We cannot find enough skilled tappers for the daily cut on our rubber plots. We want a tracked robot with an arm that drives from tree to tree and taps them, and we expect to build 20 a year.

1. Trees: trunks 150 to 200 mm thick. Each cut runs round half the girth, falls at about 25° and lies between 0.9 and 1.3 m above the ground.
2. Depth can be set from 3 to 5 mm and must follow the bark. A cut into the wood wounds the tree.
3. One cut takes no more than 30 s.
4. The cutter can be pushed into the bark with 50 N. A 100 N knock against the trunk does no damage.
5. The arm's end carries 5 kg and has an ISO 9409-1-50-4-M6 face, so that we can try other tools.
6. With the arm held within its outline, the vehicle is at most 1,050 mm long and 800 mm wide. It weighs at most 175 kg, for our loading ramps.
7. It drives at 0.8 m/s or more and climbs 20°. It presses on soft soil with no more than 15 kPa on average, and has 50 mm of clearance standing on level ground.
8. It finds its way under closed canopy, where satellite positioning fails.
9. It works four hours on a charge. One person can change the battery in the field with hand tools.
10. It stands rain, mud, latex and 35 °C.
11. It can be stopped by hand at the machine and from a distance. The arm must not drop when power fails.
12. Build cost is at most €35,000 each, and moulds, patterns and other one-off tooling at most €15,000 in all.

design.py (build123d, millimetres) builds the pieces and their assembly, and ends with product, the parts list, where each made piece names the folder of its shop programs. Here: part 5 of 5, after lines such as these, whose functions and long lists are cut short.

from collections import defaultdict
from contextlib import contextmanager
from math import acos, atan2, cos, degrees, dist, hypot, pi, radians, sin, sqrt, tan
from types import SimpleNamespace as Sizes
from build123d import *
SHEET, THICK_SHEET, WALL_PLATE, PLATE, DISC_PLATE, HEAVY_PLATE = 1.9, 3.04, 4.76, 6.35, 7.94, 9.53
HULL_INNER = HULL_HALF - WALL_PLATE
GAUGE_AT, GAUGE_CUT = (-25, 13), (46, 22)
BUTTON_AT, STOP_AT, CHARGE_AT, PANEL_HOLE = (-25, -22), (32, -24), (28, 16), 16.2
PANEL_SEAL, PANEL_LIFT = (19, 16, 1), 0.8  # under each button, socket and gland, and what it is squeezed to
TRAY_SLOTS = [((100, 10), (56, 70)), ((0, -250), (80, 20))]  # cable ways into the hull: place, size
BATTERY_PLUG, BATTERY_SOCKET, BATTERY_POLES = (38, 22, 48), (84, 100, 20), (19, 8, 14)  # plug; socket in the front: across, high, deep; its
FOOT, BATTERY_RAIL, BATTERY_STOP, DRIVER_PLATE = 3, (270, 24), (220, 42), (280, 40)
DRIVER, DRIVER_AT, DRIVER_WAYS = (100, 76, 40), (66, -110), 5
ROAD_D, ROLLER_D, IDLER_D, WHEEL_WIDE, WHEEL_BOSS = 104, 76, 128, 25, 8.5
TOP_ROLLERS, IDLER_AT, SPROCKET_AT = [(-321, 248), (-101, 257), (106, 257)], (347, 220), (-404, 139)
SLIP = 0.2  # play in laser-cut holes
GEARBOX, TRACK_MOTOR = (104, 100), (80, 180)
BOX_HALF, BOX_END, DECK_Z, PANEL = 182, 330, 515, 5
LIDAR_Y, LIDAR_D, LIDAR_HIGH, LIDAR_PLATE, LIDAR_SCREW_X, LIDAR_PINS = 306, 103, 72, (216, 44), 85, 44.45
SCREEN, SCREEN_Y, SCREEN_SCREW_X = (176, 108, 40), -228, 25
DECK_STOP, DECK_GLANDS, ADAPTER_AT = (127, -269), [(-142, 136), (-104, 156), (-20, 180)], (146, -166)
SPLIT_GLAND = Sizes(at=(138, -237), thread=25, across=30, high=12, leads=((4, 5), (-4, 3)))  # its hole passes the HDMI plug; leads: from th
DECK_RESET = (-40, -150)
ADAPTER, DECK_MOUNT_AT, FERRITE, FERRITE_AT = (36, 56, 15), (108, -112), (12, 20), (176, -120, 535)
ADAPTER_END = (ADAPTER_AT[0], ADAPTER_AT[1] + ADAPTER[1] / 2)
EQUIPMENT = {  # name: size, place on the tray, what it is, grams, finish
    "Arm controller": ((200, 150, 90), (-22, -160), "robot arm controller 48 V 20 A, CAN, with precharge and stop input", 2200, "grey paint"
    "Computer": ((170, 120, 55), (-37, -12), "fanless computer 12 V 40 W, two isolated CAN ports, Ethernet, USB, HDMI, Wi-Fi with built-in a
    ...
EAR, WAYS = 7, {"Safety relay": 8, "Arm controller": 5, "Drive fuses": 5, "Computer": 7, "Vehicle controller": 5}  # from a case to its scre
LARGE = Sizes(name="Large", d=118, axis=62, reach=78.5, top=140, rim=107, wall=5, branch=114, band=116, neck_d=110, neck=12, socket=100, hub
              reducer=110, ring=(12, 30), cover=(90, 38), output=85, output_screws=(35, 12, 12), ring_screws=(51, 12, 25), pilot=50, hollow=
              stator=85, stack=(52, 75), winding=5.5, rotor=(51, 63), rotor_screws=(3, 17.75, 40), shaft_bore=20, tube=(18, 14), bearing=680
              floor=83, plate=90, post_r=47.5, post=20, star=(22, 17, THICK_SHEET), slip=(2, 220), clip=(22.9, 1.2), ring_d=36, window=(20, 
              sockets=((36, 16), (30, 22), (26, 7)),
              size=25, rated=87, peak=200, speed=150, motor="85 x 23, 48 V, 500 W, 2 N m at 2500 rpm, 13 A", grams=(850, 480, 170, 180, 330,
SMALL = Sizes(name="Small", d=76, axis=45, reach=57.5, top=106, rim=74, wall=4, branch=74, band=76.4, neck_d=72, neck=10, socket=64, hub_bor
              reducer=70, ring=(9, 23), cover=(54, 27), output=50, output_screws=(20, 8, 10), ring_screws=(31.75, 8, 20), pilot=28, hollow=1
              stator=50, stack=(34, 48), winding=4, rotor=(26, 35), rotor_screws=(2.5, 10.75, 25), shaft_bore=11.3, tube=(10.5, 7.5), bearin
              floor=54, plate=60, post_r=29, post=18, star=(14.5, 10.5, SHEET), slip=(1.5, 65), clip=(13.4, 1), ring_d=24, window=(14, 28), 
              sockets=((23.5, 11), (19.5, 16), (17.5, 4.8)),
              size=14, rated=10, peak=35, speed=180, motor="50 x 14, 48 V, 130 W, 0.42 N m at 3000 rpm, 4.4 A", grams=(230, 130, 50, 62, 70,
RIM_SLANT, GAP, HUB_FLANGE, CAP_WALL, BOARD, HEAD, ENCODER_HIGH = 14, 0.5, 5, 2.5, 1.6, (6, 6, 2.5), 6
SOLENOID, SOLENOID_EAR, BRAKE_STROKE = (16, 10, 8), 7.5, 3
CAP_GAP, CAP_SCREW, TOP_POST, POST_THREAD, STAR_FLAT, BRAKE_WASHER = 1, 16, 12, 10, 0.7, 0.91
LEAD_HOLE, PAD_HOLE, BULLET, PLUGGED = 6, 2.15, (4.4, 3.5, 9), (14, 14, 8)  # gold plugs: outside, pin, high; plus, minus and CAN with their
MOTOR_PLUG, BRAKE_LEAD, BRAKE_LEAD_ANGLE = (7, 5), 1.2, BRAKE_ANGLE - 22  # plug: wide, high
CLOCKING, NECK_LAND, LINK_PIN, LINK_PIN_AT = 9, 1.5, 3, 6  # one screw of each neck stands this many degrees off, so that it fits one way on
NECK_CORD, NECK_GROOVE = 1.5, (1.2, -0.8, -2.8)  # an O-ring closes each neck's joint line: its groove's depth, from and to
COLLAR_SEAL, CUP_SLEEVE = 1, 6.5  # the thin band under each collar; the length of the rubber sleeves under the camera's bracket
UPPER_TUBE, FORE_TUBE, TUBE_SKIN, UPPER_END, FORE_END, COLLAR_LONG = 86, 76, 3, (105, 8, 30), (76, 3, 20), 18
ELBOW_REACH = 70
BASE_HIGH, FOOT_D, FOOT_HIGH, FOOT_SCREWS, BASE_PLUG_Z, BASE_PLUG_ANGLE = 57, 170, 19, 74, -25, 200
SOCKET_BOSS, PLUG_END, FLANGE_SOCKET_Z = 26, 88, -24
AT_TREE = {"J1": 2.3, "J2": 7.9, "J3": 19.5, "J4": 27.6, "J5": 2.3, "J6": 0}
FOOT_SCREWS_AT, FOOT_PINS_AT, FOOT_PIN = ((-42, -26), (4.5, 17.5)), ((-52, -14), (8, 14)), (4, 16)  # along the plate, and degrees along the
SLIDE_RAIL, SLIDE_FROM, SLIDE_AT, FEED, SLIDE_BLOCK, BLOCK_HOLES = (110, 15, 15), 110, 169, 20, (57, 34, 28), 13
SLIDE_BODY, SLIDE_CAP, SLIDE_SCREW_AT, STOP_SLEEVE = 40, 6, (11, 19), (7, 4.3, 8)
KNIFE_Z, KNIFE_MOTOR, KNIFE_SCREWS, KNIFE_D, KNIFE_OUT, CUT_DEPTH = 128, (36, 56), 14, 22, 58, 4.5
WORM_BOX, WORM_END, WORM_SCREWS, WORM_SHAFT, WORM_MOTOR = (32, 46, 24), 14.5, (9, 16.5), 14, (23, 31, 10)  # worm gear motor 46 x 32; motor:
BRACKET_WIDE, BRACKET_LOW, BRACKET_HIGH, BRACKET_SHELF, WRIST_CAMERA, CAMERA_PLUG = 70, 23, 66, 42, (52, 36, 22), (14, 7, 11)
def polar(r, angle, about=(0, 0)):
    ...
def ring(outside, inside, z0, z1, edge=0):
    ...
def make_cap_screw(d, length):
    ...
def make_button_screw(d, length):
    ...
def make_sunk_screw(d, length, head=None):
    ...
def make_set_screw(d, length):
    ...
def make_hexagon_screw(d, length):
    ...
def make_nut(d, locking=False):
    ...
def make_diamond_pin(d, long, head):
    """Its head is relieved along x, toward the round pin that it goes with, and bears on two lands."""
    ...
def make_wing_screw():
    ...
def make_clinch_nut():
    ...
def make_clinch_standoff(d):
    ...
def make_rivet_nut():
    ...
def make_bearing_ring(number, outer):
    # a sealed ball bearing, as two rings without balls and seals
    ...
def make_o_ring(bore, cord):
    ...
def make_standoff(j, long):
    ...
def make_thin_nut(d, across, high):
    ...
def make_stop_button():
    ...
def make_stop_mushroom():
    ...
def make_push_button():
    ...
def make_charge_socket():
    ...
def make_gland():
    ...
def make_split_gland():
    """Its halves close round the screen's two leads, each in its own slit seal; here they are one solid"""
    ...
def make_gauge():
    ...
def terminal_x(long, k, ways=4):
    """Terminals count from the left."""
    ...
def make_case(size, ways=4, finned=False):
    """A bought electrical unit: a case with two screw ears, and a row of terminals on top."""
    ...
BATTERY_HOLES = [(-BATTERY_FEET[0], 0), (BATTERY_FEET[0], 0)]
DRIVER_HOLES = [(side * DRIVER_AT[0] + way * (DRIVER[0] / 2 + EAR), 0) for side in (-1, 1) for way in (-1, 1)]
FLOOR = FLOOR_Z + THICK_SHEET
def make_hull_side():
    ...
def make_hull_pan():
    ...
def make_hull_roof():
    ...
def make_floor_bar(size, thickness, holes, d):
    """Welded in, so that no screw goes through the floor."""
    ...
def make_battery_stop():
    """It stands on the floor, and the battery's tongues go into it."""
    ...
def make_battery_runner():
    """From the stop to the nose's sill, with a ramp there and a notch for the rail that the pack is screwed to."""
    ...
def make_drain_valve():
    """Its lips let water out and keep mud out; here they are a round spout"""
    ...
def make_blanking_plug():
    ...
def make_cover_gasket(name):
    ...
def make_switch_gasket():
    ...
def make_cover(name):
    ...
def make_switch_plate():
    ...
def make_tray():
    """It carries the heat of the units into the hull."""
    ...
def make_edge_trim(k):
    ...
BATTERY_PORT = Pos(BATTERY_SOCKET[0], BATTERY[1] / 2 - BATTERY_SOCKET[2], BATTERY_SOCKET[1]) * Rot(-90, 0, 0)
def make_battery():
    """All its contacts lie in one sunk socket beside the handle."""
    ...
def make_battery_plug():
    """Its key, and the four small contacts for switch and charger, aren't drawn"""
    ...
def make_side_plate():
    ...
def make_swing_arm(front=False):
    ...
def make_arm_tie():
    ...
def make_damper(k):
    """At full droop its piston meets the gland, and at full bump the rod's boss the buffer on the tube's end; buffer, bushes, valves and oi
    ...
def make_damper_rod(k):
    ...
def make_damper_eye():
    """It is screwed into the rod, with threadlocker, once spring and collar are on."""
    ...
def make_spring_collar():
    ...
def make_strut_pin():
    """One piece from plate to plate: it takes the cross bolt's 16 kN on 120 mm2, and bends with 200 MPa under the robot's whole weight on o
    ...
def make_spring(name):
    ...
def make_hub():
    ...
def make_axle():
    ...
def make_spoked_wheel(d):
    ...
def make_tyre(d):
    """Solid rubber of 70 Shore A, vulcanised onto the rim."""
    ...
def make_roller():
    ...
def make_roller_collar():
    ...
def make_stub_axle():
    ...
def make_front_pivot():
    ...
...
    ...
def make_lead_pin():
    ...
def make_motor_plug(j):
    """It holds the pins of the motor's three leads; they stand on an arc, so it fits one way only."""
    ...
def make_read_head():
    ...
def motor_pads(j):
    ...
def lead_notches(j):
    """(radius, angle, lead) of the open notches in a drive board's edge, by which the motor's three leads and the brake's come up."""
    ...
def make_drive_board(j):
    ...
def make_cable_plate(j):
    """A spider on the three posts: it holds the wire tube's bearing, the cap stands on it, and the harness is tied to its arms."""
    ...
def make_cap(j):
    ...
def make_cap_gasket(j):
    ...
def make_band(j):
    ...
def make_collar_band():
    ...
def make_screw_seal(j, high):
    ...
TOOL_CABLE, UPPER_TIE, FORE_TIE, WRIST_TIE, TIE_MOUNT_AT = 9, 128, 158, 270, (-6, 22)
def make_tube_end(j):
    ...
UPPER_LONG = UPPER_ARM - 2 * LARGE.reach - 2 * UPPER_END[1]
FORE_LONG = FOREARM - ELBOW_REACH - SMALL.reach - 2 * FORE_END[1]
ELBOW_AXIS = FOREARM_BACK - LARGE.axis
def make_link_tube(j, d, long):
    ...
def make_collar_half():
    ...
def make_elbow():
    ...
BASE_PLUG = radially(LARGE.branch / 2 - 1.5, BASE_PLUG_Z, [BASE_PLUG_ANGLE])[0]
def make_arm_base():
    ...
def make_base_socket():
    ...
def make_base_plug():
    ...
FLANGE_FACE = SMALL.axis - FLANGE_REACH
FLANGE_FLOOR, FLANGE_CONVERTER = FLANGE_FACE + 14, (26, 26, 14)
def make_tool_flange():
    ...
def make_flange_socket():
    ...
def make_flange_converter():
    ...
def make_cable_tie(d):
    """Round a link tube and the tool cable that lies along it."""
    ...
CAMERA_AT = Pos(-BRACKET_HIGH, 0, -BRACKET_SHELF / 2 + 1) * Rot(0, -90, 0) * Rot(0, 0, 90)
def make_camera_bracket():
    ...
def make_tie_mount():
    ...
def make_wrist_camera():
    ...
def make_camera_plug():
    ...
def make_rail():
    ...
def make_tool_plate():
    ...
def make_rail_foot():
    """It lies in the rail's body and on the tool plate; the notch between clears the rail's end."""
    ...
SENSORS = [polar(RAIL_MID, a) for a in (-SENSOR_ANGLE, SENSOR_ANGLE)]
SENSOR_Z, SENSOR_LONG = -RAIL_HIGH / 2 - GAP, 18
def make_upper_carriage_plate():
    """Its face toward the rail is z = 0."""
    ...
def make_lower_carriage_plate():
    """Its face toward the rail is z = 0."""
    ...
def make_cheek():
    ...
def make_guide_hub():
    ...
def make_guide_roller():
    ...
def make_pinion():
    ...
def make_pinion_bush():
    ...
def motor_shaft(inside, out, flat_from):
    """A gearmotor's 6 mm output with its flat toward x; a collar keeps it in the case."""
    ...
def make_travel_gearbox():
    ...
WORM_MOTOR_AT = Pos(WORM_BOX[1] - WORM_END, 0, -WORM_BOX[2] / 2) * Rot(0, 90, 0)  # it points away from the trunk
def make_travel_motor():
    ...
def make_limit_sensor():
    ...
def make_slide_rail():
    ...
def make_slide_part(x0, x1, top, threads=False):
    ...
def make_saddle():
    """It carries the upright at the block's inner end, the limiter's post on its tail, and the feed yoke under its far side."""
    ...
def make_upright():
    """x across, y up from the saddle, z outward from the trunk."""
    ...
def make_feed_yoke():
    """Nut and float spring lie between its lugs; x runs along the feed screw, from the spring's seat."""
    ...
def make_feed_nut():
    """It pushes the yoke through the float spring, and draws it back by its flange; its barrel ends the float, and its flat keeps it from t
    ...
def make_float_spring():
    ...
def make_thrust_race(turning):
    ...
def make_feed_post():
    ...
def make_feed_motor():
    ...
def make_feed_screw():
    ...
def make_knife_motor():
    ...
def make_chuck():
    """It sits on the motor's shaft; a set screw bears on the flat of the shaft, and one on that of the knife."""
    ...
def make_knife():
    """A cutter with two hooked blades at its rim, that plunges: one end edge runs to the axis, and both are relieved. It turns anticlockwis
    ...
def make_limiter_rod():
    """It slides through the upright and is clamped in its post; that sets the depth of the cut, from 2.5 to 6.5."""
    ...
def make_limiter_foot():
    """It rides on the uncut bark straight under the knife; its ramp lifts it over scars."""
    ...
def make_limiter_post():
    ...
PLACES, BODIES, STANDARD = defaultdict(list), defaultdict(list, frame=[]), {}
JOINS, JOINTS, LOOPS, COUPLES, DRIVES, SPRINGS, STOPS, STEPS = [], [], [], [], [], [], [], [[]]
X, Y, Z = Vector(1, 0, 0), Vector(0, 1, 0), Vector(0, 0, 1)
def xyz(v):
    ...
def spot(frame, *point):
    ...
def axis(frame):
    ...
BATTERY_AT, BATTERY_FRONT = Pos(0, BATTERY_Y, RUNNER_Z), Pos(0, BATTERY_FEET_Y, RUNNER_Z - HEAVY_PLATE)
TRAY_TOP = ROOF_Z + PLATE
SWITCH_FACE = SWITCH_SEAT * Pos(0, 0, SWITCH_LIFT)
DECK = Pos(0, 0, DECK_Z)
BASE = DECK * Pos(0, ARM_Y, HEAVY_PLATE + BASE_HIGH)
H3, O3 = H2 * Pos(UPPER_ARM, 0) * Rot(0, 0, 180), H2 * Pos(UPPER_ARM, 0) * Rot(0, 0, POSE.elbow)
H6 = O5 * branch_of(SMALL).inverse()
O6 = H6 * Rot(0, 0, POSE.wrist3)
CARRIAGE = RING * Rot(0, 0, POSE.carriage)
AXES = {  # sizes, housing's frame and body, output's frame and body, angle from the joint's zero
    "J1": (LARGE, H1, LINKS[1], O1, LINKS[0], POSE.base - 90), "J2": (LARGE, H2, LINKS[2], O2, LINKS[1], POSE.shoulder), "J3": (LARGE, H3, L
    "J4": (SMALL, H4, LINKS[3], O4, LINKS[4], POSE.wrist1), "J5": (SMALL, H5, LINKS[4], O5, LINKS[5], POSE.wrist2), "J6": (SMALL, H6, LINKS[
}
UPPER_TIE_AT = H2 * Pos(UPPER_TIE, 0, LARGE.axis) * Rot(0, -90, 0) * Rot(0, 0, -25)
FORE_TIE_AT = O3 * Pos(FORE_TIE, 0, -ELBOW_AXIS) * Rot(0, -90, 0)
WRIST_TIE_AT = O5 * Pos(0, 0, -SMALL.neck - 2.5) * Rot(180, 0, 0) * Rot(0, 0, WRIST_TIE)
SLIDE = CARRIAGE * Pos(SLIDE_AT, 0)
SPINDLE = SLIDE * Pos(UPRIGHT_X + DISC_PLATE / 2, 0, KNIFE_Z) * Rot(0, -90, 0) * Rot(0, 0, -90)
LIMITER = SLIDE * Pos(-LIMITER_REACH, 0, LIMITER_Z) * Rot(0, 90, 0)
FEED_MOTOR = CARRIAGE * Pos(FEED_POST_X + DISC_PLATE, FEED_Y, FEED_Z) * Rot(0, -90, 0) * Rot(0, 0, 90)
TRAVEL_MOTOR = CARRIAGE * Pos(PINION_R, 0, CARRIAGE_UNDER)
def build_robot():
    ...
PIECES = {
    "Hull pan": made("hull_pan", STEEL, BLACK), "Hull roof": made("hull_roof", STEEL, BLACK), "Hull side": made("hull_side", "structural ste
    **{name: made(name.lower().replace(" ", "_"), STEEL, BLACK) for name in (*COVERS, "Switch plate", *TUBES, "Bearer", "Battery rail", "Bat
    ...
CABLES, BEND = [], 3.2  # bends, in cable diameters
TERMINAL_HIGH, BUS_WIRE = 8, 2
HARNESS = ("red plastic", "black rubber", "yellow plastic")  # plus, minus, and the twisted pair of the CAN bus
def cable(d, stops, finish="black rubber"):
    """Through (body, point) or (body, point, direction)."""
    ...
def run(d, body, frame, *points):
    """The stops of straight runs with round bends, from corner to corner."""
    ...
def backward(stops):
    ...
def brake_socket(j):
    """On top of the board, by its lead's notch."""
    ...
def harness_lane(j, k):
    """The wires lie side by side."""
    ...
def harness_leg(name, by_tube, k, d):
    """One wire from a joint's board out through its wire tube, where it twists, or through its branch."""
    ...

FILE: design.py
def wire_arm():
    for k, finish in enumerate(HARNESS):
        (large, wide), (small, narrow) = [(j.core if k < 2 else BUS_WIRE, harness_lane(j, k)) for j in (LARGE, SMALL)]
        inlet = polar(LARGE.branch / 2 - 10.5, BASE_PLUG_ANGLE, (0, wide))
        for d, first, between, last in (
                (large, ("J1", True), run(large, "frame", BASE, (0, wide, -5), (0, wide, BASE_PLUG_Z), (*inlet, BASE_PLUG_Z)), None),
                (large, ("J1", False), [], ("J2", True)), (large, ("J2", False), [], ("J3", False)),
                (small, ("J3", True), run(small, "forearm", O3, (0, wide, -20), (0, wide, -ELBOW_AXIS), (ELBOW_REACH, wide, -ELBOW_AXIS)), ("J4", False)),
                (small, ("J4", True), [], ("J5", False)), (small, ("J5", True), [], ("J6", False)),
                (small, ("J6", True), run(small, "tool", O6, (0, narrow, -5), (0, narrow, FLANGE_FLOOR + FLANGE_CONVERTER[2])), None)):
            cable(d, harness_leg(*first, k, d) + between + (backward(harness_leg(*last, k, d)) if last else []), finish)
    cable(4, run(4, "tool", O6, (-FLANGE_CONVERTER[0] / 2, 0, FLANGE_SOCKET_Z), (6 - SMALL.branch / 2, 0, FLANGE_SOCKET_Z)), "grey plastic")
    for j, case, body, *rest in AXES.values():
        z, top = levels(j), j.top - CAP_WALL - 2
        *notches, edge = [polar(r, angle) for r, angle, d in lead_notches(j)]
        for pad, notch in zip(motor_pads(j), notches):  # the loop over the plug is the slack to lift it
            d, under = j.phases[1], j.plate + 1 + BEND * j.phases[1]
            cable(d, run(d, body, case, (*pad, j.stack[1] + j.winding), (*pad, under), (*notch, under), (*notch, top), (*pad, top), (*pad, z.plug + MOTOR_PLUG[1])), "red plastic")
        lead, socket = spot(solenoid_of(j), SOLENOID[0] - 3, -SOLENOID[1] / 2, SOLENOID[2] - 2), brake_socket(j)
        cable(BRAKE_LEAD, run(BRAKE_LEAD, body, case, lead, (*edge, lead[2]), (*edge, z.cap), (*socket, z.cap), (*socket, z.board + BOARD + PLUGGED[2])), "blue plastic")  # its two wires as one


def terminal(name, k):
    (long, wide, high), (x, y) = EQUIPMENT[name][:2]
    return x + terminal_x(long, k, WAYS.get(name, 4)), y, TRAY_TOP + high + TERMINAL_HIGH


def driver_terminal(side, k):
    return side * (DRIVER_AT[0] + terminal_x(DRIVER[0], k, DRIVER_WAYS)), DRIVER_AT[1], FLOOR + PLATE + DRIVER[2] + TERMINAL_HIGH


def wire(d, *points, finish="black rubber"):
    cable(d, run(d, "frame", Location(), *points), finish)


def arch(d, z, a, b, *onward, finish="black rubber"):
    """From a to the level z, across, and on to b."""
    wire(d, a, (*a[:2], z), (*b[:2], z), b, *onward, finish=finish)


def wire_chassis():
    """Red and black are single cores; grey cables have two cores or more."""
    red, black, grey, (slot_x, slot_y), rear = "red plastic", "black rubber", "grey plastic", TRAY_SLOTS[0][0], TRAY_SLOTS[1][0][1]
    plus, minus, switch, charge = [spot(BATTERY_AT * BATTERY_PORT, x, y, BATTERY_PLUG[2]) for x, y in ((-BATTERY_POLES[0] / 2, 0), (BATTERY_POLES[0] / 2, 0), (0, -6), (0, 5))]
    branches, negative, switched, stops = terminal("Fuse block", 1), terminal("Fuse block", 4), terminal("Second contactor", 1), terminal("Safety relay", 6)

    def through_tray(d, low, z0, lane, z1, high, finish):
        wire(d, low, (*low[:2], z0), (slot_x + lane[0], slot_y + lane[1], z0), (slot_x + lane[0], slot_y + lane[1], z1), (*high[:2], z1), high, finish=finish)

    def from_pack(start, z):
        """A slack loop before the plug, and back over the pack."""
        return start, (start[0], start[1] + 50, start[2]), (start[0], start[1] + 50, z)

    for start, end, finish in ((plus, terminal("Fuse block", 3), red), (minus, negative, black)):
        lane = (start[0] + slot_x - BATTERY_SOCKET[0], slot_y + 16)
        wire(7, *from_pack(start, 266), (*lane, 266), (*lane, 474), (*end[:2], 474), end, finish=finish)
    end = terminal("Charge module", 2)
    wire(5, *from_pack(charge, 292), (30, rear, 292), (30, rear, 400), (*end[:2], 400), end, finish=grey)
    for d, z, a, b, finish in [
            (7, 425, terminal("Fuse block", 2), terminal("Main contactor", 2), red), (7, 412, terminal("Main contactor", 4), terminal("Second contactor", 4), red),
            (7, 460, switched, terminal("Drive fuses", 1), red), (6, 448, terminal("Drive fuses", 2), terminal("Arm controller", 5), red),
            (7, 450, negative, terminal("Arm controller", 4), black),
            (4, 430, terminal("Drive fuses", 5), terminal("Braking resistor", 1), red), (3, 452, stops, terminal("Braking resistor", 2), grey), (4, 382, negative, terminal("Braking resistor", 4), black),
            (5, 386, branches, terminal("Converter 24 V", 4), grey), (5, 394, branches, terminal("Converter 12 V", 4), grey),
            (5, 440, terminal("Converter 24 V", 3), terminal("Safety relay", 1), grey), (3, 378, terminal("Converter 24 V", 2), terminal("Vehicle controller", 2), grey),
            (3, 440, terminal("Safety relay", 2), terminal("Main contactor", 1), grey), (3, 446, terminal("Safety relay", 3), terminal("Precharge unit", 2), grey),
            (3, 405, terminal("Precharge unit", 3), terminal("Second contactor", 2), grey),
            (3, 420, terminal("Main contactor", 4), terminal("Precharge unit", 4), red), (3, 405, terminal("Precharge unit", 1), switched, red),
            (3, 436, terminal("Safety relay", 7), terminal("Main contactor", 3), grey), (3, 406, terminal("Main contactor", 3), terminal("Second contactor", 3), grey),
            (3, 472, terminal("Safety relay", 8), (*DECK_RESET, DECK_Z + PANEL_LIFT - 26), grey),
            (3, 438, stops, terminal("Charge module", 4), grey), (3, 462, stops, terminal("Radio receiver", 4), grey), (4, 440, terminal("Vehicle controller", 5), terminal("Radio receiver", 1), grey),
            (3, 433, terminal("Safety relay", 5), terminal("Vehicle controller", 1), grey), (3, 443, terminal("Safety relay", 5), terminal("Arm controller", 3), grey),
            (4, 402, terminal("Converter 12 V", 1), terminal("Computer", 1), grey), (3, 396, terminal("Computer", 2), terminal("Vehicle controller", 3), grey),
            (4, 476, terminal("Safety relay", 4), terminal("Tool controller", 4), grey), (3, 442, terminal("Computer", 3), terminal("Tool controller", 3), grey),
            (3, 434, terminal("Computer", 3), terminal("Arm controller", 2), grey), (3, 456, stops, (*DECK_STOP, DECK_Z + PANEL_LIFT - 30), grey)]:
        arch(d, z, a, b, finish=finish)
    for side, lane in ((1, 0), (-1, -10)):
        through_tray(6, driver_terminal(side, 1), 262 + lane, (lane - 8, -16), 410 + lane, terminal("Drive fuses", 3 + (side > 0)), red)
        through_tray(6, driver_terminal(side, 2), 242 + lane, (lane + 18, -22), 480 + lane, negative, black)
        through_tray(3, driver_terminal(side, 3), 272, (lane + 6, -4), 420, terminal("Vehicle controller", 4), grey)
        box = (side * (HULL_INNER - GEARBOX[1] / 2), SPROCKET_AT[0] + GEARBOX[0] / 2 + 100, SPROCKET_AT[1] + TRACK_MOTOR[0] / 2 + 12)
        arch(8, 222, driver_terminal(side, 5), box, finish=grey)
        arch(4, 240, driver_terminal(side, 4), (box[0], box[1] - 12, box[2]), finish=grey)
    behind = lambda place, deep: [spot(SWITCH_FACE, *place, SHEET - deep - more) for more in (0, 20)]
    for k, (d, place, deep, end) in enumerate(((3, STOP_AT, 30 - PANEL_LIFT, stops), (3, GAUGE_AT, 16, branches), (5, CHARGE_AT, 18 - PANEL_LIFT, terminal("Charge module", 1)))):
        (back, turn), lane = behind(place, deep), 16 - 16 * k
        wire(d, back, turn, (lane, rear, turn[2]), (lane, rear, 462 + 6 * k), (*end[:2], 462 + 6 * k), end, finish=grey)
    back, turn = behind(BUTTON_AT, 26 - PANEL_LIFT)
    wire(3, back, turn, (50, rear, 282), *from_pack(switch, 282)[::-1], finish=grey)


def from_below(d, start, z, gland):
    return run(d, "frame", Location(), start, (*start[:2], z), (*gland, z), (*gland, DECK_Z + 19))


def on_body(body, *points):
    return [(body, p) for p in points]


def through_tie(body, tie, d, way=-1):
    return [(body, spot(tie, d / 2 + TOOL_CABLE / 2 + 0.5, 0, 0), axis(tie) * way)]


def wire_outside():
    tool, arm, lidar = DECK_GLANDS
    screen, supply = [(SPLIT_GLAND.at[0] + x, SPLIT_GLAND.at[1]) for x, d in SPLIT_GLAND.leads]
    plug = BASE * BASE_PLUG
    cable(9, from_below(9, terminal("Arm controller", 1), 455, arm) + on_body("frame", (-118, 140, 562), (-140, 104, 566), (-165, 62, 561), (-205, 12, 551), (-226, -26, 547), (-196, -55, 552))
          + [("frame", spot(plug, 0, 0, PLUG_END), -axis(plug))])
    cable(6, from_below(6, terminal("Computer", 4), 440, lidar)
          + on_body("frame", (-14, 196, 551), (-5, 217, 538)) + [("frame", spot(DECK, 0, LIDAR_Y - LIDAR_D / 2 - 14, PLATE + 10), Y)])
    cable(5, from_below(5, terminal("Computer", 7), 483, screen) + on_body("frame", (162, -250, 553), (192, -246, 530), (215, -228, 482), (240, -212, 470), (254, -185, 490), (238, -146, 516))
          + [("frame", Vector(FERRITE_AT) + X * way * FERRITE[1] / 2, -X) for way in (1, -1)] + [("frame", (*ADAPTER_END, DECK_Z + 8), -Y)])
    cable(3, from_below(3, terminal("Computer", 6), 477, supply) + on_body("frame", (124, -243, 544), (112, -251, 528), (98, -256, 518), (82, -265, 524)) + [("frame", (75, -273, DECK_Z + 27), Z)])  # the screen's 12 V
    chain = [(-3.5, 0, 13.8), (-15, -4, 12), (-18, -14, 5), (-8, -22, 1), (6, -22, 1), (18, -14, 1), (18, -4, 1), (10.5, 1, 2)]
    cable(1.5, on_body("frame", *[spot(SWITCH_FACE * Pos(*CHARGE_AT, SHEET), *p) for p in chain]), "nickel")
    cable(4, [("frame", (ADAPTER_AT[0], 2 * ADAPTER_AT[1] - ADAPTER_END[1], DECK_Z + 8), -Y), ("frame", (134, -214, 532)), ("frame", (SCREEN[0] / 2 + 17, SCREEN_Y, DECK_Z + 21), -X)])
    arch(4, 414, terminal("Computer", 5), (*tool, DECK_Z - 18), finish="grey plastic")  # USB joins the tool cable under its gland
    fork = spot(WRIST_TIE_AT, SMALL.branch / 2 + TOOL_CABLE / 2 + 0.5, 0, 0)
    cable(TOOL_CABLE, from_below(TOOL_CABLE, terminal("Tool controller", 1), 468, tool) + on_body("frame", (-132, 158, 566), (-98, 222, 570))
          + on_body("shoulder", (-54, 284, 593), (-12, 315, 655), (-27, 297, 701), (-79, 255, 719), (-128, 215, 707)) + on_body("upper arm", (-150, 182, 672), (-168, 152, 628))
          + through_tie("upper arm", UPPER_TIE_AT, UPPER_TUBE) + on_body("upper arm", (-236, 104, 574), (-281, 79, 538), (-348, 35, 502), (-418, -18, 473))
          + on_body("forearm", (-479, -79, 502), (-503, -113, 562), (-490, -128, 630), (-460, -140, 682)) + through_tie("forearm", FORE_TIE_AT, FORE_TUBE)
          + on_body("forearm", (-456, -134, 766), (-414, -103, 806), (-403, -86, 859), (-423, -85, 920)) + on_body("wrist 2", (-468, -96, 945), (-508, -110, 948)) + through_tie("wrist 2", WRIST_TIE_AT, SMALL.branch, 1))
    camera = H6 * Pos(0, 0, SMALL.top) * CAMERA_AT
    cable(5, [("wrist 2", fork, axis(WRIST_TIE_AT))] + on_body("wrist 2", (-520, -140, 996), (-516, -180, 984), (-524, -206, 1002), (-522, -204, 1034), (-498, -178, 1066), (-505, -164, 1089))
          + [("wrist 2", spot(camera, WRIST_CAMERA[0] / 2 + CAMERA_PLUG[0], 0, WRIST_CAMERA[2] / 2), -Plane(camera).x_dir)])
    on_carriage = lambda *points: on_body("carriage", *[spot(CARRIAGE, *p) for p in points])
    split, rise = ("carriage", spot(CARRIAGE, 232, -28, -42), axis(CARRIAGE)), on_carriage((230, -20, -15), (224, -12, 20))  # the tool cable parts beside the travel motor
    # The loop under the rail reaches round the thickest trunk to the carriage's far end.
    slack = on_body("wrist 2", (-492, -146, 1003)) + on_body("tool", (-438, -138, 974), (-420, -52, 946), (-440, 64, 934), (-462, 190, 943))
    cable(8, [("wrist 2", fork, axis(WRIST_TIE_AT))] + slack + on_carriage((202, -46, -58)) + [split])
    cable(6, [split] + rise + on_carriage((224, -12, 55)) + on_body("knife slide", spot(SLIDE, 54, -11, 92), spot(SLIDE, 54, -11, 112))
          + [("knife slide", spot(SPINDLE, -10, 0, -KNIFE_MOTOR[1]), axis(SPINDLE))])
    encoder = TRAVEL_MOTOR * WORM_MOTOR_AT * Pos(0, 0, sum(WORM_MOTOR[1:]))
    cable(2, [split] + on_carriage((238, -28, -26), (250, -16, -28), (251, -4, -42)) + [("carriage", spot(encoder, 0, 0, 0), -axis(encoder))], "#d8b020 plastic")
    cable(2, [split] + on_carriage((229, -27, -20), (236, 0, 10), (248, 22, 42)) + [("carriage", spot(FEED_MOTOR, 0, 0, -30), axis(FEED_MOTOR))], "#c03060 plastic")
    for x, y in SENSORS:  # their leads run out along the gearbox
        low = SENSOR_Z - SENSOR_LONG - 8
        cable(2, run(2, "carriage", CARRIAGE, (x, y, SENSOR_Z - SENSOR_LONG), (x, y, low), (x + 3, -22 - y / 5, low), (215, -22 - y / 5, low)) + [split])


def all_cables():
    wire_chassis()
    wire_arm()
    wire_outside()
    return CABLES


def copies(name, piece):
    return [place * piece for place in PLACES[name]]


if __name__ == "__main__":
    build_robot()
    assembly = Compound(children=[
        *copies("Hull pan", make_hull_pan()),  # Hull pan
        *copies("Clinch standoff M5", make_clinch_standoff(5)),  # Clinch standoff M5
        *copies("Hull side", make_hull_side()),  # Hull side
        *copies("Driver plate", make_floor_bar(DRIVER_PLATE, PLATE, DRIVER_HOLES, 4)),  # Driver plate
        *copies("Battery rail", make_floor_bar(BATTERY_RAIL, HEAVY_PLATE, BATTERY_HOLES, 6)),  # Battery rail
        *copies("Battery runner", make_battery_runner()),  # Battery runner
        *copies("Drain valve", make_drain_valve()),  # Drain valve
        *copies("Panel seal", ring(*PANEL_SEAL[:2], 0, PANEL_SEAL[2])),  # Panel seal
        *copies("Blanking plug", make_blanking_plug()),  # Blanking plug
        *copies("Ferrite sleeve", ring(FERRITE[0], 5, -FERRITE[1] / 2, FERRITE[1] / 2, 1)),  # Ferrite sleeve
        *copies("Battery stop", make_battery_stop()),  # Battery stop
        *copies("Hull roof", make_hull_roof()),  # Hull roof
        *copies("Clinch nut M5", make_clinch_nut()),  # Clinch nut M5
        *copies("Long tube", make_tube(*TUBES["Long tube"])),  # Long tube
        *copies("Cross tube", make_tube(*TUBES["Cross tube"])),  # Cross tube
        *copies("Post tube", make_tube(*TUBES["Post tube"])),  # Post tube
        *copies("End tube", make_tube(*TUBES["End tube"])),  # End tube
        *copies("Bearer", make_bearer()),  # Bearer
        *copies("Rivet nut M4", make_rivet_nut()),  # Rivet nut M4
        *copies("Track gearmotor", make_track_gearmotor()),  # Track gearmotor
        *copies("Track gearmotor output", make_track_gearmotor_output()),  # Track gearmotor output
        *copies("Bearing housing", make_bearing_housing()),  # Bearing housing
        *copies("Bearing 6005 outer ring", make_bearing_ring(6005, outer=True)),  # Bearing 6005 outer ring
        *copies("Bearing 6005 inner ring", make_bearing_ring(6005, outer=False)),  # Bearing 6005 inner ring
        *copies("Shaft seal", make_shaft_seal()),  # Shaft seal
        *copies("Drive shaft", make_drive_shaft()),  # Drive shaft
        *copies("Circlip", make_circlip(23.9, 1.2)),  # Circlip
        *copies("Drive key", make_drive_key()),  # Drive key
        *copies("Sprocket", make_sprocket()),  # Sprocket
        *copies("Inner sprocket pin", make_sprocket_pin(True)),  # Inner sprocket pin
        *copies("Outer sprocket pin", make_sprocket_pin(False)),  # Outer sprocket pin
        *copies("Side plate", make_side_plate()),  # Side plate
        *copies("Stub axle", make_stub_axle()),  # Stub axle
        *copies("Front pivot", make_front_pivot()),  # Front pivot
        *copies("Washer M10", ring(20, 10.5, 0, 2)),  # Washer M10
        *copies("Long sleeve", make_sleeve()),  # Long sleeve
        *copies("Swing arm", make_swing_arm()),  # Swing arm
        *copies("Pivot bush", make_pivot_bush()),  # Pivot bush
        *copies("Arm tie", make_arm_tie()),  # Arm tie
        *copies("Front swing arm", make_swing_arm(front=True)),  # Front swing arm
        *copies("Wheel hub", make_hub()),  # Wheel hub
        *copies("Wheel axle", make_axle()),  # Wheel axle
        *copies("Bearing 6900 outer ring", make_bearing_ring(6900, outer=True)),  # Bearing 6900 outer ring
        *copies("Bearing 6900 inner ring", make_bearing_ring(6900, outer=False)),  # Bearing 6900 inner ring
        *copies("Pin sleeve", make_pin_sleeve()),  # Pin sleeve
        *copies("Strut pin", make_strut_pin()),  # Strut pin
        *copies("Anchor spacer", make_anchor_spacer()),  # Anchor spacer
        *copies("Pivot spacer", make_pivot_spacer()),  # Pivot spacer
        *copies("Short spring", make_spring("Short spring")),  # Short spring
        *copies("Rear damper", make_damper(0)),  # Rear damper
        *copies("Rear damper rod", make_damper_rod(0)),  # Rear damper rod
        *copies("Damper", make_damper(1)),  # Damper
        *copies("Damper rod", make_damper_rod(1)),  # Damper rod
        *copies("Front damper", make_damper(3)),  # Front damper
        *copies("Front damper rod", make_damper_rod(3)),  # Front damper rod
        *copies("Spring collar", make_spring_collar()),  # Spring collar
        *copies("Damper eye", make_damper_eye()),  # Damper eye
        *copies("Spring", make_spring("Spring")),  # Spring
        *copies("Lock nut M8", make_nut(8, locking=True)),  # Lock nut M8
        *copies("Tension block", make_tension_block()),  # Tension block
        *copies("Idler yoke", make_idler_yoke()),  # Idler yoke
        *copies("Locking screw", make_locking_screw()),  # Locking screw
        *copies("Road wheel", make_spoked_wheel(ROAD_D)),  # Road wheel
        *copies("Road wheel tyre", make_tyre(ROAD_D)),  # Road wheel tyre
        *copies("Lock nut M10", make_nut(10, locking=True)),  # Lock nut M10
        *copies("Roller", make_roller()),  # Roller
        *copies("Roller collar", make_roller_collar()),  # Roller collar
        *copies("Idler", make_spoked_wheel(IDLER_D)),  # Idler
        *copies("Idler tyre", make_tyre(IDLER_D)),  # Idler tyre
        *copies("Track", make_track()),  # Track
        *copies("Track driver", make_case(DRIVER, DRIVER_WAYS, finned=True)),  # Track driver
        *copies("Battery", make_battery()),  # Battery
        *copies("Battery plug", make_battery_plug()),  # Battery plug
        *copies("Tail cover gasket", make_cover_gasket("Tail cover")),  # Tail cover gasket
        *copies("Tail cover", make_cover("Tail cover")),  # Tail cover
        *copies("Rear slope cover gasket", make_cover_gasket("Rear slope cover")),  # Rear slope cover gasket
        *copies("Rear slope cover", make_cover("Rear slope cover")),  # Rear slope cover
        *copies("Clinch standoff M3", make_clinch_standoff(3)),  # Clinch standoff M3
        *copies("Front slope cover gasket", make_cover_gasket("Front slope cover")),  # Front slope cover gasket
        *copies("Front slope cover", make_cover("Front slope cover")),  # Front slope cover
        *copies("Nose cover gasket", make_cover_gasket("Nose cover")),  # Nose cover gasket
        *copies("Nose cover", make_cover("Nose cover")),  # Nose cover
        *copies("Switch gasket", make_switch_gasket()),  # Switch gasket
        *copies("Switch plate", make_switch_plate()),  # Switch plate
        *copies("Battery gauge", make_gauge()),  # Battery gauge
        *copies("Push button", make_push_button()),  # Push button
        *copies("Panel nut", make_thin_nut(16, 19, 3)),  # Panel nut
        *copies("Stop button", make_stop_button()),  # Stop button
        *copies("Stop mushroom", make_stop_mushroom()),  # Stop mushroom
        *copies("Charge socket", make_charge_socket()),  # Charge socket
        *copies("Equipment tray", make_tray()),  # Equipment tray
        *copies("Front edge trim", make_edge_trim(0)),  # Front edge trim
        *copies("Rear edge trim", make_edge_trim(1)),  # Rear edge trim
        *copies("Arm controller", make_case(EQUIPMENT["Arm controller"][0], WAYS["Arm controller"], finned=True)),  # Arm controller
        *copies("Computer", make_case(EQUIPMENT["Computer"][0], WAYS["Computer"], finned=True)),  # Computer
        *copies("Vehicle controller", make_case(EQUIPMENT["Vehicle controller"][0], WAYS["Vehicle controller"])),  # Vehicle controller
        *copies("Converter 24 V", make_case(EQUIPMENT["Converter 24 V"][0], finned=True)),  # Converter 24 V
        *copies("Converter 12 V", make_case(EQUIPMENT["Converter 12 V"][0], finned=True)),  # Converter 12 V
        *copies("Safety relay", make_case(EQUIPMENT["Safety relay"][0], WAYS["Safety relay"])),  # Safety relay
        *copies("Main contactor", make_case(EQUIPMENT["Main contactor"][0])),  # Main contactor
        *copies("Second contactor", make_case(EQUIPMENT["Second contactor"][0])),  # Second contactor
        *copies("Fuse block", make_case(EQUIPMENT["Fuse block"][0])),  # Fuse block
        *copies("Braking resistor", make_case(EQUIPMENT["Braking resistor"][0])),  # Braking resistor
        *copies("Drive fuses", make_case(EQUIPMENT["Drive fuses"][0], WAYS["Drive fuses"])),  # Drive fuses
        *copies("Precharge unit", make_case(EQUIPMENT["Precharge unit"][0])),  # Precharge unit
        *copies("Charge module", make_case(EQUIPMENT["Charge module"][0])),  # Charge module
        *copies("Tool controller", make_case(EQUIPMENT["Tool controller"][0])),  # Tool controller
        *copies("Radio receiver", make_case(EQUIPMENT["Radio receiver"][0])),  # Radio receiver
        *copies("Deck gasket", make_deck_gasket()),  # Deck gasket
        *copies("Side gasket", make_side_gasket()),  # Side gasket
        *copies("End gasket", make_end_gasket()),  # End gasket
        *copies("Deck panel", make_deck()),  # Deck panel
        *copies("Cable gland", make_gland()),  # Cable gland
        *copies("Gland nut", make_thin_nut(16, 22, 5)),  # Gland nut
        *copies("Split gland", make_split_gland()),  # Split gland
        *copies("Split gland nut", make_thin_nut(SPLIT_GLAND.thread, SPLIT_GLAND.across, 5)),  # Split gland nut
        *copies("Split gland seal", ring(SPLIT_GLAND.across, SPLIT_GLAND.thread, 0, PANEL_SEAL[2])),  # Split gland seal
        *copies("Reset button", make_push_button()),  # Reset button
        *copies("Screen", make_screen()),  # Screen
        *copies("Screen glass", make_screen_glass()),  # Screen glass
        *copies("Screen plug", make_screen_plug()),  # Screen plug
        *copies("Video adapter", make_video_adapter()),  # Video adapter

        *copies("Lidar plate", make_lidar_plate()),  # Lidar plate
        *copies("Dowel 4x10", ring(4, 0, 0, 10, 0.4)),  # Dowel 4x10
        *copies("Diamond pin 4x10", make_diamond_pin(4, 10, 4)),  # Diamond pin 4x10
        *copies("Lidar base", make_lidar_base()),  # Lidar base
        *copies("Lidar window", make_lidar_window()),  # Lidar window
        *copies("Lidar top", make_lidar_top()),  # Lidar top
        *copies("Lidar screw", make_sunk_screw(6.35, 12.7, 12.9)),  # Lidar screw
        *copies("Deck spacer", make_deck_spacer()),  # Deck spacer
        *copies("Arm plate", make_arm_plate()),  # Arm plate
        *copies("Dowel 6x16", ring(6, 0, 0, 16, 0.6)),  # Dowel 6x16
        *copies("Diamond pin 6x16", make_diamond_pin(6, 16, 7.5)),  # Diamond pin 6x16
        *copies("Side panel", make_panel(BOX_END, SIDE_HOLES)),  # Side panel
        *copies("Wing screw", make_wing_screw()),  # Wing screw
        *copies("End panel", make_panel(BOX_HALF - PANEL - SLIP, END_HOLES)),  # End panel
        *copies("End pad", make_end_pad()),  # End pad
        *copies("Arm base", make_arm_base()),  # Arm base
        *copies("Large housing", make_housing(LARGE)),  # Large housing
        *copies("Large stator", make_stator(LARGE)),  # Large stator
        *copies("Large windings", make_windings(LARGE)),  # Large windings
        *copies("Large reducer housing", make_reducer_housing(LARGE)),  # Large reducer housing
        *copies("Large reducer output", make_reducer_output(LARGE)),  # Large reducer output
        *copies("Large reducer input", make_reducer_input(LARGE)),  # Large reducer input
        *copies("Large rotor shaft", make_rotor_shaft(LARGE)),  # Large rotor shaft
        *copies("Large rotor", make_rotor(LARGE)),  # Large rotor
        *copies("Large output hub", make_output_hub(LARGE)),  # Large output hub
        *copies("Large wire tube", make_wire_tube(LARGE)),  # Large wire tube
        *copies("Large O-ring", make_o_ring(LARGE.seal, 2)),  # Large O-ring
        *copies("Large glide ring", make_glide_ring(LARGE)),  # Large glide ring
        *copies("Large neck O-ring", make_o_ring(LARGE.socket - 2 * NECK_CORD, NECK_CORD)),  # Large neck O-ring
        *copies("Large cap screw seal", make_screw_seal(LARGE, PANEL_SEAL[2])),  # Large cap screw seal
        *copies("Large motor plug", make_motor_plug(LARGE)),  # Large motor plug
        *copies("Large bearing plate", make_bearing_plate(LARGE)),  # Large bearing plate
        *copies("Large harness bush", make_harness_bush(LARGE)),  # Large harness bush
        *copies("Large lead bush", make_lead_bush(LARGE)),  # Large lead bush
        *copies("Bearing 6805 outer ring", make_bearing_ring(6805, outer=True)),  # Bearing 6805 outer ring
        *copies("Bearing 6805 inner ring", make_bearing_ring(6805, outer=False)),  # Bearing 6805 inner ring
        *copies("Large brake star", make_brake_star(LARGE)),  # Large brake star
        *copies("Large motor encoder", make_motor_encoder(LARGE)),  # Large motor encoder
        *copies("Brake solenoid", make_solenoid()),  # Brake solenoid
        *copies("Brake pin", make_brake_pin()),  # Brake pin
        *copies("Large brake washer", make_brake_washer(LARGE)),  # Large brake washer
        *copies("Large brake spring", make_brake_spring(LARGE)),  # Large brake spring
        *copies("Large brake circlip", make_circlip(*LARGE.clip)),  # Large brake circlip
        *copies("Large standoff", make_standoff(LARGE, LARGE.post)),  # Large standoff
        *copies("Large top standoff", make_standoff(LARGE, TOP_POST)),  # Large top standoff
        *copies("Bearing 6703 outer ring", make_bearing_ring(6703, outer=True)),  # Bearing 6703 outer ring
        *copies("Bearing 6703 inner ring", make_bearing_ring(6703, outer=False)),  # Bearing 6703 inner ring
        *copies("Large drive board", make_drive_board(LARGE)),  # Large drive board
        *copies("Read head", make_read_head()),  # Read head
        *copies("Board socket", make_bullet(male=False)),  # Board socket
        *copies("Board pin", make_bullet(male=True)),  # Board pin
        *copies("Lead pin", make_lead_pin()),  # Lead pin
        *copies("Dowel 3x6", ring(LINK_PIN, 0, 0, 2 * TUBE_SKIN, 0.3)),  # Dowel 3x6
        *copies("Large output encoder", make_output_encoder(LARGE)),  # Large output encoder
        *copies("Large cable plate", make_cable_plate(LARGE)),  # Large cable plate
        *copies("Large cap gasket", make_cap_gasket(LARGE)),  # Large cap gasket
        *copies("Large cap", make_cap(LARGE)),  # Large cap
        *copies("Large black band", make_band(LARGE)),  # Large black band
        *copies("Base socket", make_base_socket()),  # Base socket
        *copies("Base plug", make_base_plug()),  # Base plug
        *copies("Large orange band", make_band(LARGE)),  # Large orange band
        *copies("Upper arm tube", make_link_tube(LARGE, UPPER_TUBE, UPPER_LONG)),  # Upper arm tube
        *copies("Large tube end", make_tube_end(LARGE)),  # Large tube end
        *copies("Collar half", make_collar_half()),  # Collar half
        *copies("Large collar band", make_collar_band()),  # Large collar band
        *copies("Elbow", make_elbow()),  # Elbow
        *copies("Forearm tube", make_link_tube(SMALL, FORE_TUBE, FORE_LONG)),  # Forearm tube
        *copies("Small tube end", make_tube_end(SMALL)),  # Small tube end
        *copies("Small black band", make_band(SMALL)),  # Small black band
        *copies("Small housing", make_housing(SMALL)),  # Small housing
        *copies("Small stator", make_stator(SMALL)),  # Small stator
        *copies("Small windings", make_windings(SMALL)),  # Small windings
        *copies("Small reducer housing", make_reducer_housing(SMALL)),  # Small reducer housing
        *copies("Small reducer output", make_reducer_output(SMALL)),  # Small reducer output
        *copies("Small reducer input", make_reducer_input(SMALL)),  # Small reducer input
        *copies("Small rotor shaft", make_rotor_shaft(SMALL)),  # Small rotor shaft
        *copies("Small rotor", make_rotor(SMALL)),  # Small rotor
        *copies("Small output hub", make_output_hub(SMALL)),  # Small output hub
        *copies("Small wire tube", make_wire_tube(SMALL)),  # Small wire tube
        *copies("Small O-ring", make_o_ring(SMALL.seal, 2)),  # Small O-ring
        *copies("Small glide ring", make_glide_ring(SMALL)),  # Small glide ring
        *copies("Small neck O-ring", make_o_ring(SMALL.socket - 2 * NECK_CORD, NECK_CORD)),  # Small neck O-ring
        *copies("Small cap screw seal", make_screw_seal(SMALL, PANEL_SEAL[2])),  # Small cap screw seal
        *copies("Small motor plug", make_motor_plug(SMALL)),  # Small motor plug
        *copies("Small bearing plate", make_bearing_plate(SMALL)),  # Small bearing plate
        *copies("Small harness bush", make_harness_bush(SMALL)),  # Small harness bush
        *copies("Small lead bush", make_lead_bush(SMALL)),  # Small lead bush
        *copies("Bearing 6802 outer ring", make_bearing_ring(6802, outer=True)),  # Bearing 6802 outer ring
        *copies("Bearing 6802 inner ring", make_bearing_ring(6802, outer=False)),  # Bearing 6802 inner ring
        *copies("Small brake star", make_brake_star(SMALL)),  # Small brake star
        *copies("Small motor encoder", make_motor_encoder(SMALL)),  # Small motor encoder
        *copies("Small brake washer", make_brake_washer(SMALL)),  # Small brake washer
        *copies("Small brake spring", make_brake_spring(SMALL)),  # Small brake spring
        *copies("Small brake circlip", make_circlip(*SMALL.clip)),  # Small brake circlip
        *copies("Small standoff", make_standoff(SMALL, SMALL.post)),  # Small standoff
        *copies("Small top standoff", make_standoff(SMALL, TOP_POST)),  # Small top standoff
        *copies("Bearing 6700 outer ring", make_bearing_ring(6700, outer=True)),  # Bearing 6700 outer ring
        *copies("Bearing 6700 inner ring", make_bearing_ring(6700, outer=False)),  # Bearing 6700 inner ring
        *copies("Small drive board", make_drive_board(SMALL)),  # Small drive board
        *copies("Small output encoder", make_output_encoder(SMALL)),  # Small output encoder
        *copies("Small cable plate", make_cable_plate(SMALL)),  # Small cable plate
        *copies("Small cap gasket", make_cap_gasket(SMALL)),  # Small cap gasket
        *copies("Small cap", make_cap(SMALL)),  # Small cap
        *copies("Small orange band", make_band(SMALL)),  # Small orange band
        *copies("Camera bracket", make_camera_bracket()),  # Camera bracket
        *copies("Cap screw sleeve", make_screw_seal(SMALL, CUP_SLEEVE)),  # Cap screw sleeve
        *copies("Tie mount", make_tie_mount()),  # Tie mount
        *copies("Wrist camera", make_wrist_camera()),  # Wrist camera
        *copies("Camera plug", make_camera_plug()),  # Camera plug
        *copies("Tool flange", make_tool_flange()),  # Tool flange
        *copies("Flange converter", make_flange_converter()),  # Flange converter
        *copies("Flange socket", make_flange_socket()),  # Flange socket
        *copies("Upper cable tie", make_cable_tie(UPPER_TUBE)),  # Upper cable tie
        *copies("Forearm cable tie", make_cable_tie(FORE_TUBE)),  # Forearm cable tie
        *copies("Wrist cable tie", make_cable_tie(SMALL.branch)),  # Wrist cable tie
        *copies("Rail", make_rail()),  # Rail
        *copies("Rail foot", make_rail_foot()),  # Rail foot
        *copies("Tool plate", make_tool_plate()),  # Tool plate
        *copies("Lower carriage plate", make_lower_carriage_plate()),  # Lower carriage plate
        *copies("Travel gearbox", make_travel_gearbox()),  # Travel gearbox
        *copies("Cheek", make_cheek()),  # Cheek
        *copies("Guide hub", make_guide_hub()),  # Guide hub
        *copies("Guide roller", make_guide_roller()),  # Guide roller
        *copies("Travel motor", make_travel_motor()),  # Travel motor
        *copies("Travel motor shaft", motor_shaft(10, WORM_SHAFT, 3)),  # Travel motor shaft
        *copies("Pinion", make_pinion()),  # Pinion
        *copies("Upper carriage plate", make_upper_carriage_plate()),  # Upper carriage plate
        *copies("Pinion bush", make_pinion_bush()),  # Pinion bush
        *copies("Limit sensor", make_limit_sensor()),  # Limit sensor
        *copies("Sensor nut", make_thin_nut(4, 7, 2)),  # Sensor nut
        *copies("Slide rail", make_slide_rail()),  # Slide rail
        *copies("Slide block", make_slide_part(-SLIDE_BODY / 2, SLIDE_BODY / 2, SLIDE_BLOCK[2], threads=True)),  # Slide block
        *copies("Outer slide cap", make_slide_part(SLIDE_BODY / 2, SLIDE_BODY / 2 + SLIDE_CAP, SLIDE_BLOCK[2] - GAP)),  # Outer slide cap
        *copies("Inner slide cap", make_slide_part(SLIDE_BODY / 2, SLIDE_BODY / 2 + SLIDE_CAP, SLIDE_BLOCK[2] - GAP)),  # Inner slide cap
        *copies("Outer slide wiper", make_slide_part(SLIDE_BODY / 2 + SLIDE_CAP, SLIDE_BLOCK[0] / 2, SLIDE_BLOCK[2] - 1)),  # Outer slide wiper
        *copies("Inner slide wiper", make_slide_part(SLIDE_BODY / 2 + SLIDE_CAP, SLIDE_BLOCK[0] / 2, SLIDE_BLOCK[2] - 1)),  # Inner slide wiper
        *copies("Slide stop", ring(*STOP_SLEEVE[:2], 0, STOP_SLEEVE[2])),  # Slide stop
        *copies("Saddle", make_saddle()),  # Saddle
        *copies("Knife upright", make_upright()),  # Knife upright
        *copies("Feed yoke", make_feed_yoke()),  # Feed yoke
        *copies("Feed nut", make_feed_nut()),  # Feed nut
        *copies("Float spring", make_float_spring()),  # Float spring
        *copies("Thrust bearing seat", make_thrust_race(turning=False)),  # Thrust bearing seat
        *copies("Thrust bearing race", make_thrust_race(turning=True)),  # Thrust bearing race
        *copies("Thin nut M4", make_thin_nut(4, 7, 2)),  # Thin nut M4
        *copies("Dowel 4x16", ring(FOOT_PIN[0], 0, 0, FOOT_PIN[1], 0.4)),  # Dowel 4x16
        *copies("Feed post", make_feed_post()),  # Feed post
        *copies("Feed motor", make_feed_motor()),  # Feed motor
        *copies("Feed screw", make_feed_screw()),  # Feed screw
        *copies("Knife motor", make_knife_motor()),  # Knife motor
        *copies("Knife motor shaft", motor_shaft(10, 24, 11)),  # Knife motor shaft
        *copies("Chuck", make_chuck()),  # Chuck
        *copies("Knife", make_knife()),  # Knife
        *copies("Limiter post", make_limiter_post()),  # Limiter post
        *copies("Limiter rod", make_limiter_rod()),  # Limiter rod
        *copies("Limiter foot", make_limiter_foot()),  # Limiter foot
        *copies("Black button screw M10x20", make_button_screw(10, 20)),  # Black button screw M10x20
        *copies("Black button screw M3x16", make_button_screw(3, 16)),  # Black button screw M3x16
        *copies("Black button screw M3x25", make_button_screw(3, 25)),  # Black button screw M3x25
        *copies("Black button screw M4x12", make_button_screw(4, 12)),  # Black button screw M4x12
        *copies("Black button screw M4x16", make_button_screw(4, 16)),  # Black button screw M4x16
        *copies("Black cap screw M2x12", make_cap_screw(2, 12)),  # Black cap screw M2x12
        *copies("Black cap screw M3x10", make_cap_screw(3, 10)),  # Black cap screw M3x10
        *copies("Black cap screw M3x20", make_cap_screw(3, 20)),  # Black cap screw M3x20
        *copies("Black cap screw M4x12", make_cap_screw(4, 12)),  # Black cap screw M4x12
        *copies("Black cap screw M4x25", make_cap_screw(4, 25)),  # Black cap screw M4x25
        *copies("Black cap screw M4x8", make_cap_screw(4, 8)),  # Black cap screw M4x8
        *copies("Black cap screw M6x25", make_cap_screw(6, 25)),  # Black cap screw M6x25
        *copies("Black cap screw M8x75", make_cap_screw(8, 75)),  # Black cap screw M8x75
        *copies("Black sunk screw M3x10", make_sunk_screw(3, 10)),  # Black sunk screw M3x10
        *copies("Black sunk screw M3x12", make_sunk_screw(3, 12)),  # Black sunk screw M3x12
        *copies("Black sunk screw M4x12", make_sunk_screw(4, 12)),  # Black sunk screw M4x12
        *copies("Black sunk screw M4x16", make_sunk_screw(4, 16)),  # Black sunk screw M4x16
        *copies("Button screw M3x5", make_button_screw(3, 5)),  # Button screw M3x5
        *copies("Button screw M3x6", make_button_screw(3, 6)),  # Button screw M3x6
        *copies("Button screw M4x10", make_button_screw(4, 10)),  # Button screw M4x10
        *copies("Button screw M4x12", make_button_screw(4, 12)),  # Button screw M4x12
        *copies("Button screw M5x12", make_button_screw(5, 12)),  # Button screw M5x12
        *copies("Button screw M5x6", make_button_screw(5, 6)),  # Button screw M5x6
        *copies("Button screw M6x16", make_button_screw(6, 16)),  # Button screw M6x16
        *copies("Button screw M6x45", make_button_screw(6, 45)),  # Button screw M6x45
        *copies("Cap screw M2.5x25", make_cap_screw(2.5, 25)),  # Cap screw M2.5x25
        *copies("Cap screw M2x10", make_cap_screw(2, 10)),  # Cap screw M2x10
        *copies("Cap screw M2x6", make_cap_screw(2, 6)),  # Cap screw M2x6
        *copies("Cap screw M3x12", make_cap_screw(3, 12)),  # Cap screw M3x12
        *copies("Cap screw M3x16", make_cap_screw(3, 16)),  # Cap screw M3x16
        *copies("Cap screw M3x40", make_cap_screw(3, 40)),  # Cap screw M3x40
        *copies("Cap screw M3x10", make_cap_screw(3, 10)),  # Cap screw M3x10
        *copies("Cap screw M4x16", make_cap_screw(4, 16)),  # Cap screw M4x16
        *copies("Cap screw M4x8", make_cap_screw(4, 8)),  # Cap screw M4x8
        *copies("Cap screw M6x12", make_cap_screw(6, 12)),  # Cap screw M6x12
        *copies("Cap screw M6x16", make_cap_screw(6, 16)),  # Cap screw M6x16
        *copies("Cap screw M8x25", make_cap_screw(8, 25)),  # Cap screw M8x25
        *copies("Cap screw M8x30", make_cap_screw(8, 30)),  # Cap screw M8x30
        *copies("Hexagon screw M10x25", make_hexagon_screw(10, 25)),  # Hexagon screw M10x25
        *copies("Hexagon screw M10x70", make_hexagon_screw(10, 70)),  # Hexagon screw M10x70
        *copies("Set screw M2x4", make_set_screw(2, 4)),  # Set screw M2x4
        *copies("Set screw M4x4", make_set_screw(4, 4)),  # Set screw M4x4
        *copies("Set screw M4x6", make_set_screw(4, 6)),  # Set screw M4x6
        *copies("Sunk screw M3x10", make_sunk_screw(3, 10)),  # Sunk screw M3x10
        *copies("Sunk screw M3x12", make_sunk_screw(3, 12)),  # Sunk screw M3x12
        *copies("Sunk screw M3x16", make_sunk_screw(3, 16)),  # Sunk screw M3x16
        *copies("Sunk screw M4x16", make_sunk_screw(4, 16)),  # Sunk screw M4x16
        *copies("Sunk screw M5x25", make_sunk_screw(5, 25)),  # Sunk screw M5x25
    ])

    product = {
        "name": "Tracked rubber-tapping robot",
        "yearly": 20,
        "pieces": {**PIECES, **STANDARD},
        "bodies": BODIES, "joins": JOINS, "joints": JOINTS, "stops": STOPS, "loops": LOOPS, "couples": COUPLES, "springs": SPRINGS, "drives": DRIVES, "order": STEPS[0],
        # Rails; all are extra-low voltage, and return to the fuse block's negative bar.
        #   48 V 80 A: battery with its own 100 A fuse, plug, main fuse. The push button switches the battery's output on and off. Branch fuses: converters 15 A, gauge 1 A.
        #   Charge, 4 A: socket, blocking diode and 5 A fuse in the charge module, to the battery's own charge input, ahead of its switch: the socket's pins are dead, and off stays off.
        #     The charger's plug bridges the third pin, which opens the module's contact in the stop circuit.
        #   48 V 60 A, switched: main and second contactor in series, to the drive fuses: arm controller 25 A, each track driver 30 A (20 A, 40 A peak), braking resistor 15 A.
        #     The precharge unit lies across the second contactor. It charges the drivers through 47 ohm with 1.2 A at most, and lets that contactor close on under 3 V.
        #   24 V, fused 5 A: converter, to the vehicle controller and the safety relay; through the relay to the contactor coils and to the tool controller.
        #   12 V 10 A: converter, to the computer, which feeds lidar and screen in their cables; 5 V for the wrist camera by USB.
        # Data: the computer's first CAN port goes to the vehicle controller, the second to the arm and tool controllers; Ethernet to the lidar, USB to the wrist camera, HDMI to the screen.
        #   Jobs come in by Wi-Fi. The hand transmitter drives the tracks and jogs the arm through the radio receiver, on the vehicle controller's CAN and 24 V.
        # Stop circuit: both stop buttons and the radio receiver, two contacts each, the charge module and the braking resistor's thermal switch go to the safety relay.
        #   It cuts the tool at once, and tells the arm and vehicle controllers to brake;
        #   0.5 s later it drops both contactors, and the brakes fall in on motors that stand.
        #   The reset button starts it again, if the mirror contacts of both contactors, in series on its feedback input, show them open. The computer stays on.
        #   If the supply fails at speed, the brake stars slip on their washers.
        # Tracks: each driver has an 8 mm motor cable and a 4 mm cable for encoder and brake; CAN from the vehicle controller.
        # Arm: 48 V and CAN from the arm controller to the base plug, then from board to board through the joints. The controller limits the whole arm to 20 A: PTFE wires of 2.5 mm2 to J3,
        #   and of 1.5 mm2 beyond it (14.5 A at most), on 35 A gold plugs. The converter in the flange gives 24 V 2 A and CAN to the flange socket, which is spare.
        #   Each drive board switches its motor (13 A large, 4.4 A small) and its brake solenoid, and carries the read heads of both encoders; its LED is for the bench.
        # Tool: the tool controller, on the tray, drives the travel motor (limited to 0.3 A), the feed motor (0.2 A) and the knife motor (1.8 A), and reads both encoders and both limit sensors.
        #   Their leads, and the wrist camera's USB lead, make up the tool cable.
        # The cables end on terminals, pads and sockets without their lugs and plugs
        "cables": all_cables(),
        "tools": [{"on": "Tool flange-1", "at": spot(O6, 0, 0, FLANGE_FACE), "payload_kg": 5}],  # the ring tool is 3.3 kg of it
        "show": [{"move": {**AT_TREE, "carriage": -133, "feed screw": 9500}, "seconds": 0.8},  # takes the ring off the trunk by its mouth
                 {"move": {"right track": 180, "left track": 180, "J1": -25, "J2": 45, "J3": -40, "J4": -20, "J5": -25, "J6": 20}, "seconds": 1.2},  # stows the arm and drives on
                 {"move": {"right track": 360, "left track": 360, **AT_TREE}, "seconds": 1},  # comes up to the next tree
                 {"move": {"J1": 0, "J2": 14.4, "J3": -13.4, "J4": 1, "J5": 0}, "seconds": 0.6},  # lays the ring round a trunk of 180
                 {"move": {"feed screw": -2250, "float": 5, "knife": 720}, "seconds": 0.4},  # plunges 4.5 deep, 1.25 m over the ground; the limiter floats on the bark
                 {"move": {"J2": 4.6, "J3": -3.8, "J4": 0.8, "carriage": -43, "knife": 2520}, "seconds": 1, "steady": True},  # cuts the half spiral:
                 {"move": {"J2": -4.1, "J3": 3, "J4": -1.1, "carriage": 47, "knife": 4320}, "seconds": 1, "steady": True},  # the arm lets the ring down 138, a slope of 26 degrees
                 {"move": {"J2": 0, "J3": 0, "J4": 0, "carriage": 0, "feed screw": 0, "float": 0}, "seconds": 0.5}],
        "spec": {"grams": 145000, "volts": 48,
                 "mates": [["Tool flange-1", "PCD 50"]],
                 "work": [{"drive": "feed screw", "by": "motor", "out": "feed", "travel": 2 * FEED, "newtons": 50, "rated": 40}],
                 "loads": [{"on": "Limiter foot-1", "newtons": 100, "way": xyz(Plane(SLIDE).x_dir), "at": spot(LIMITER, 0, 0, 0)}]},
    }
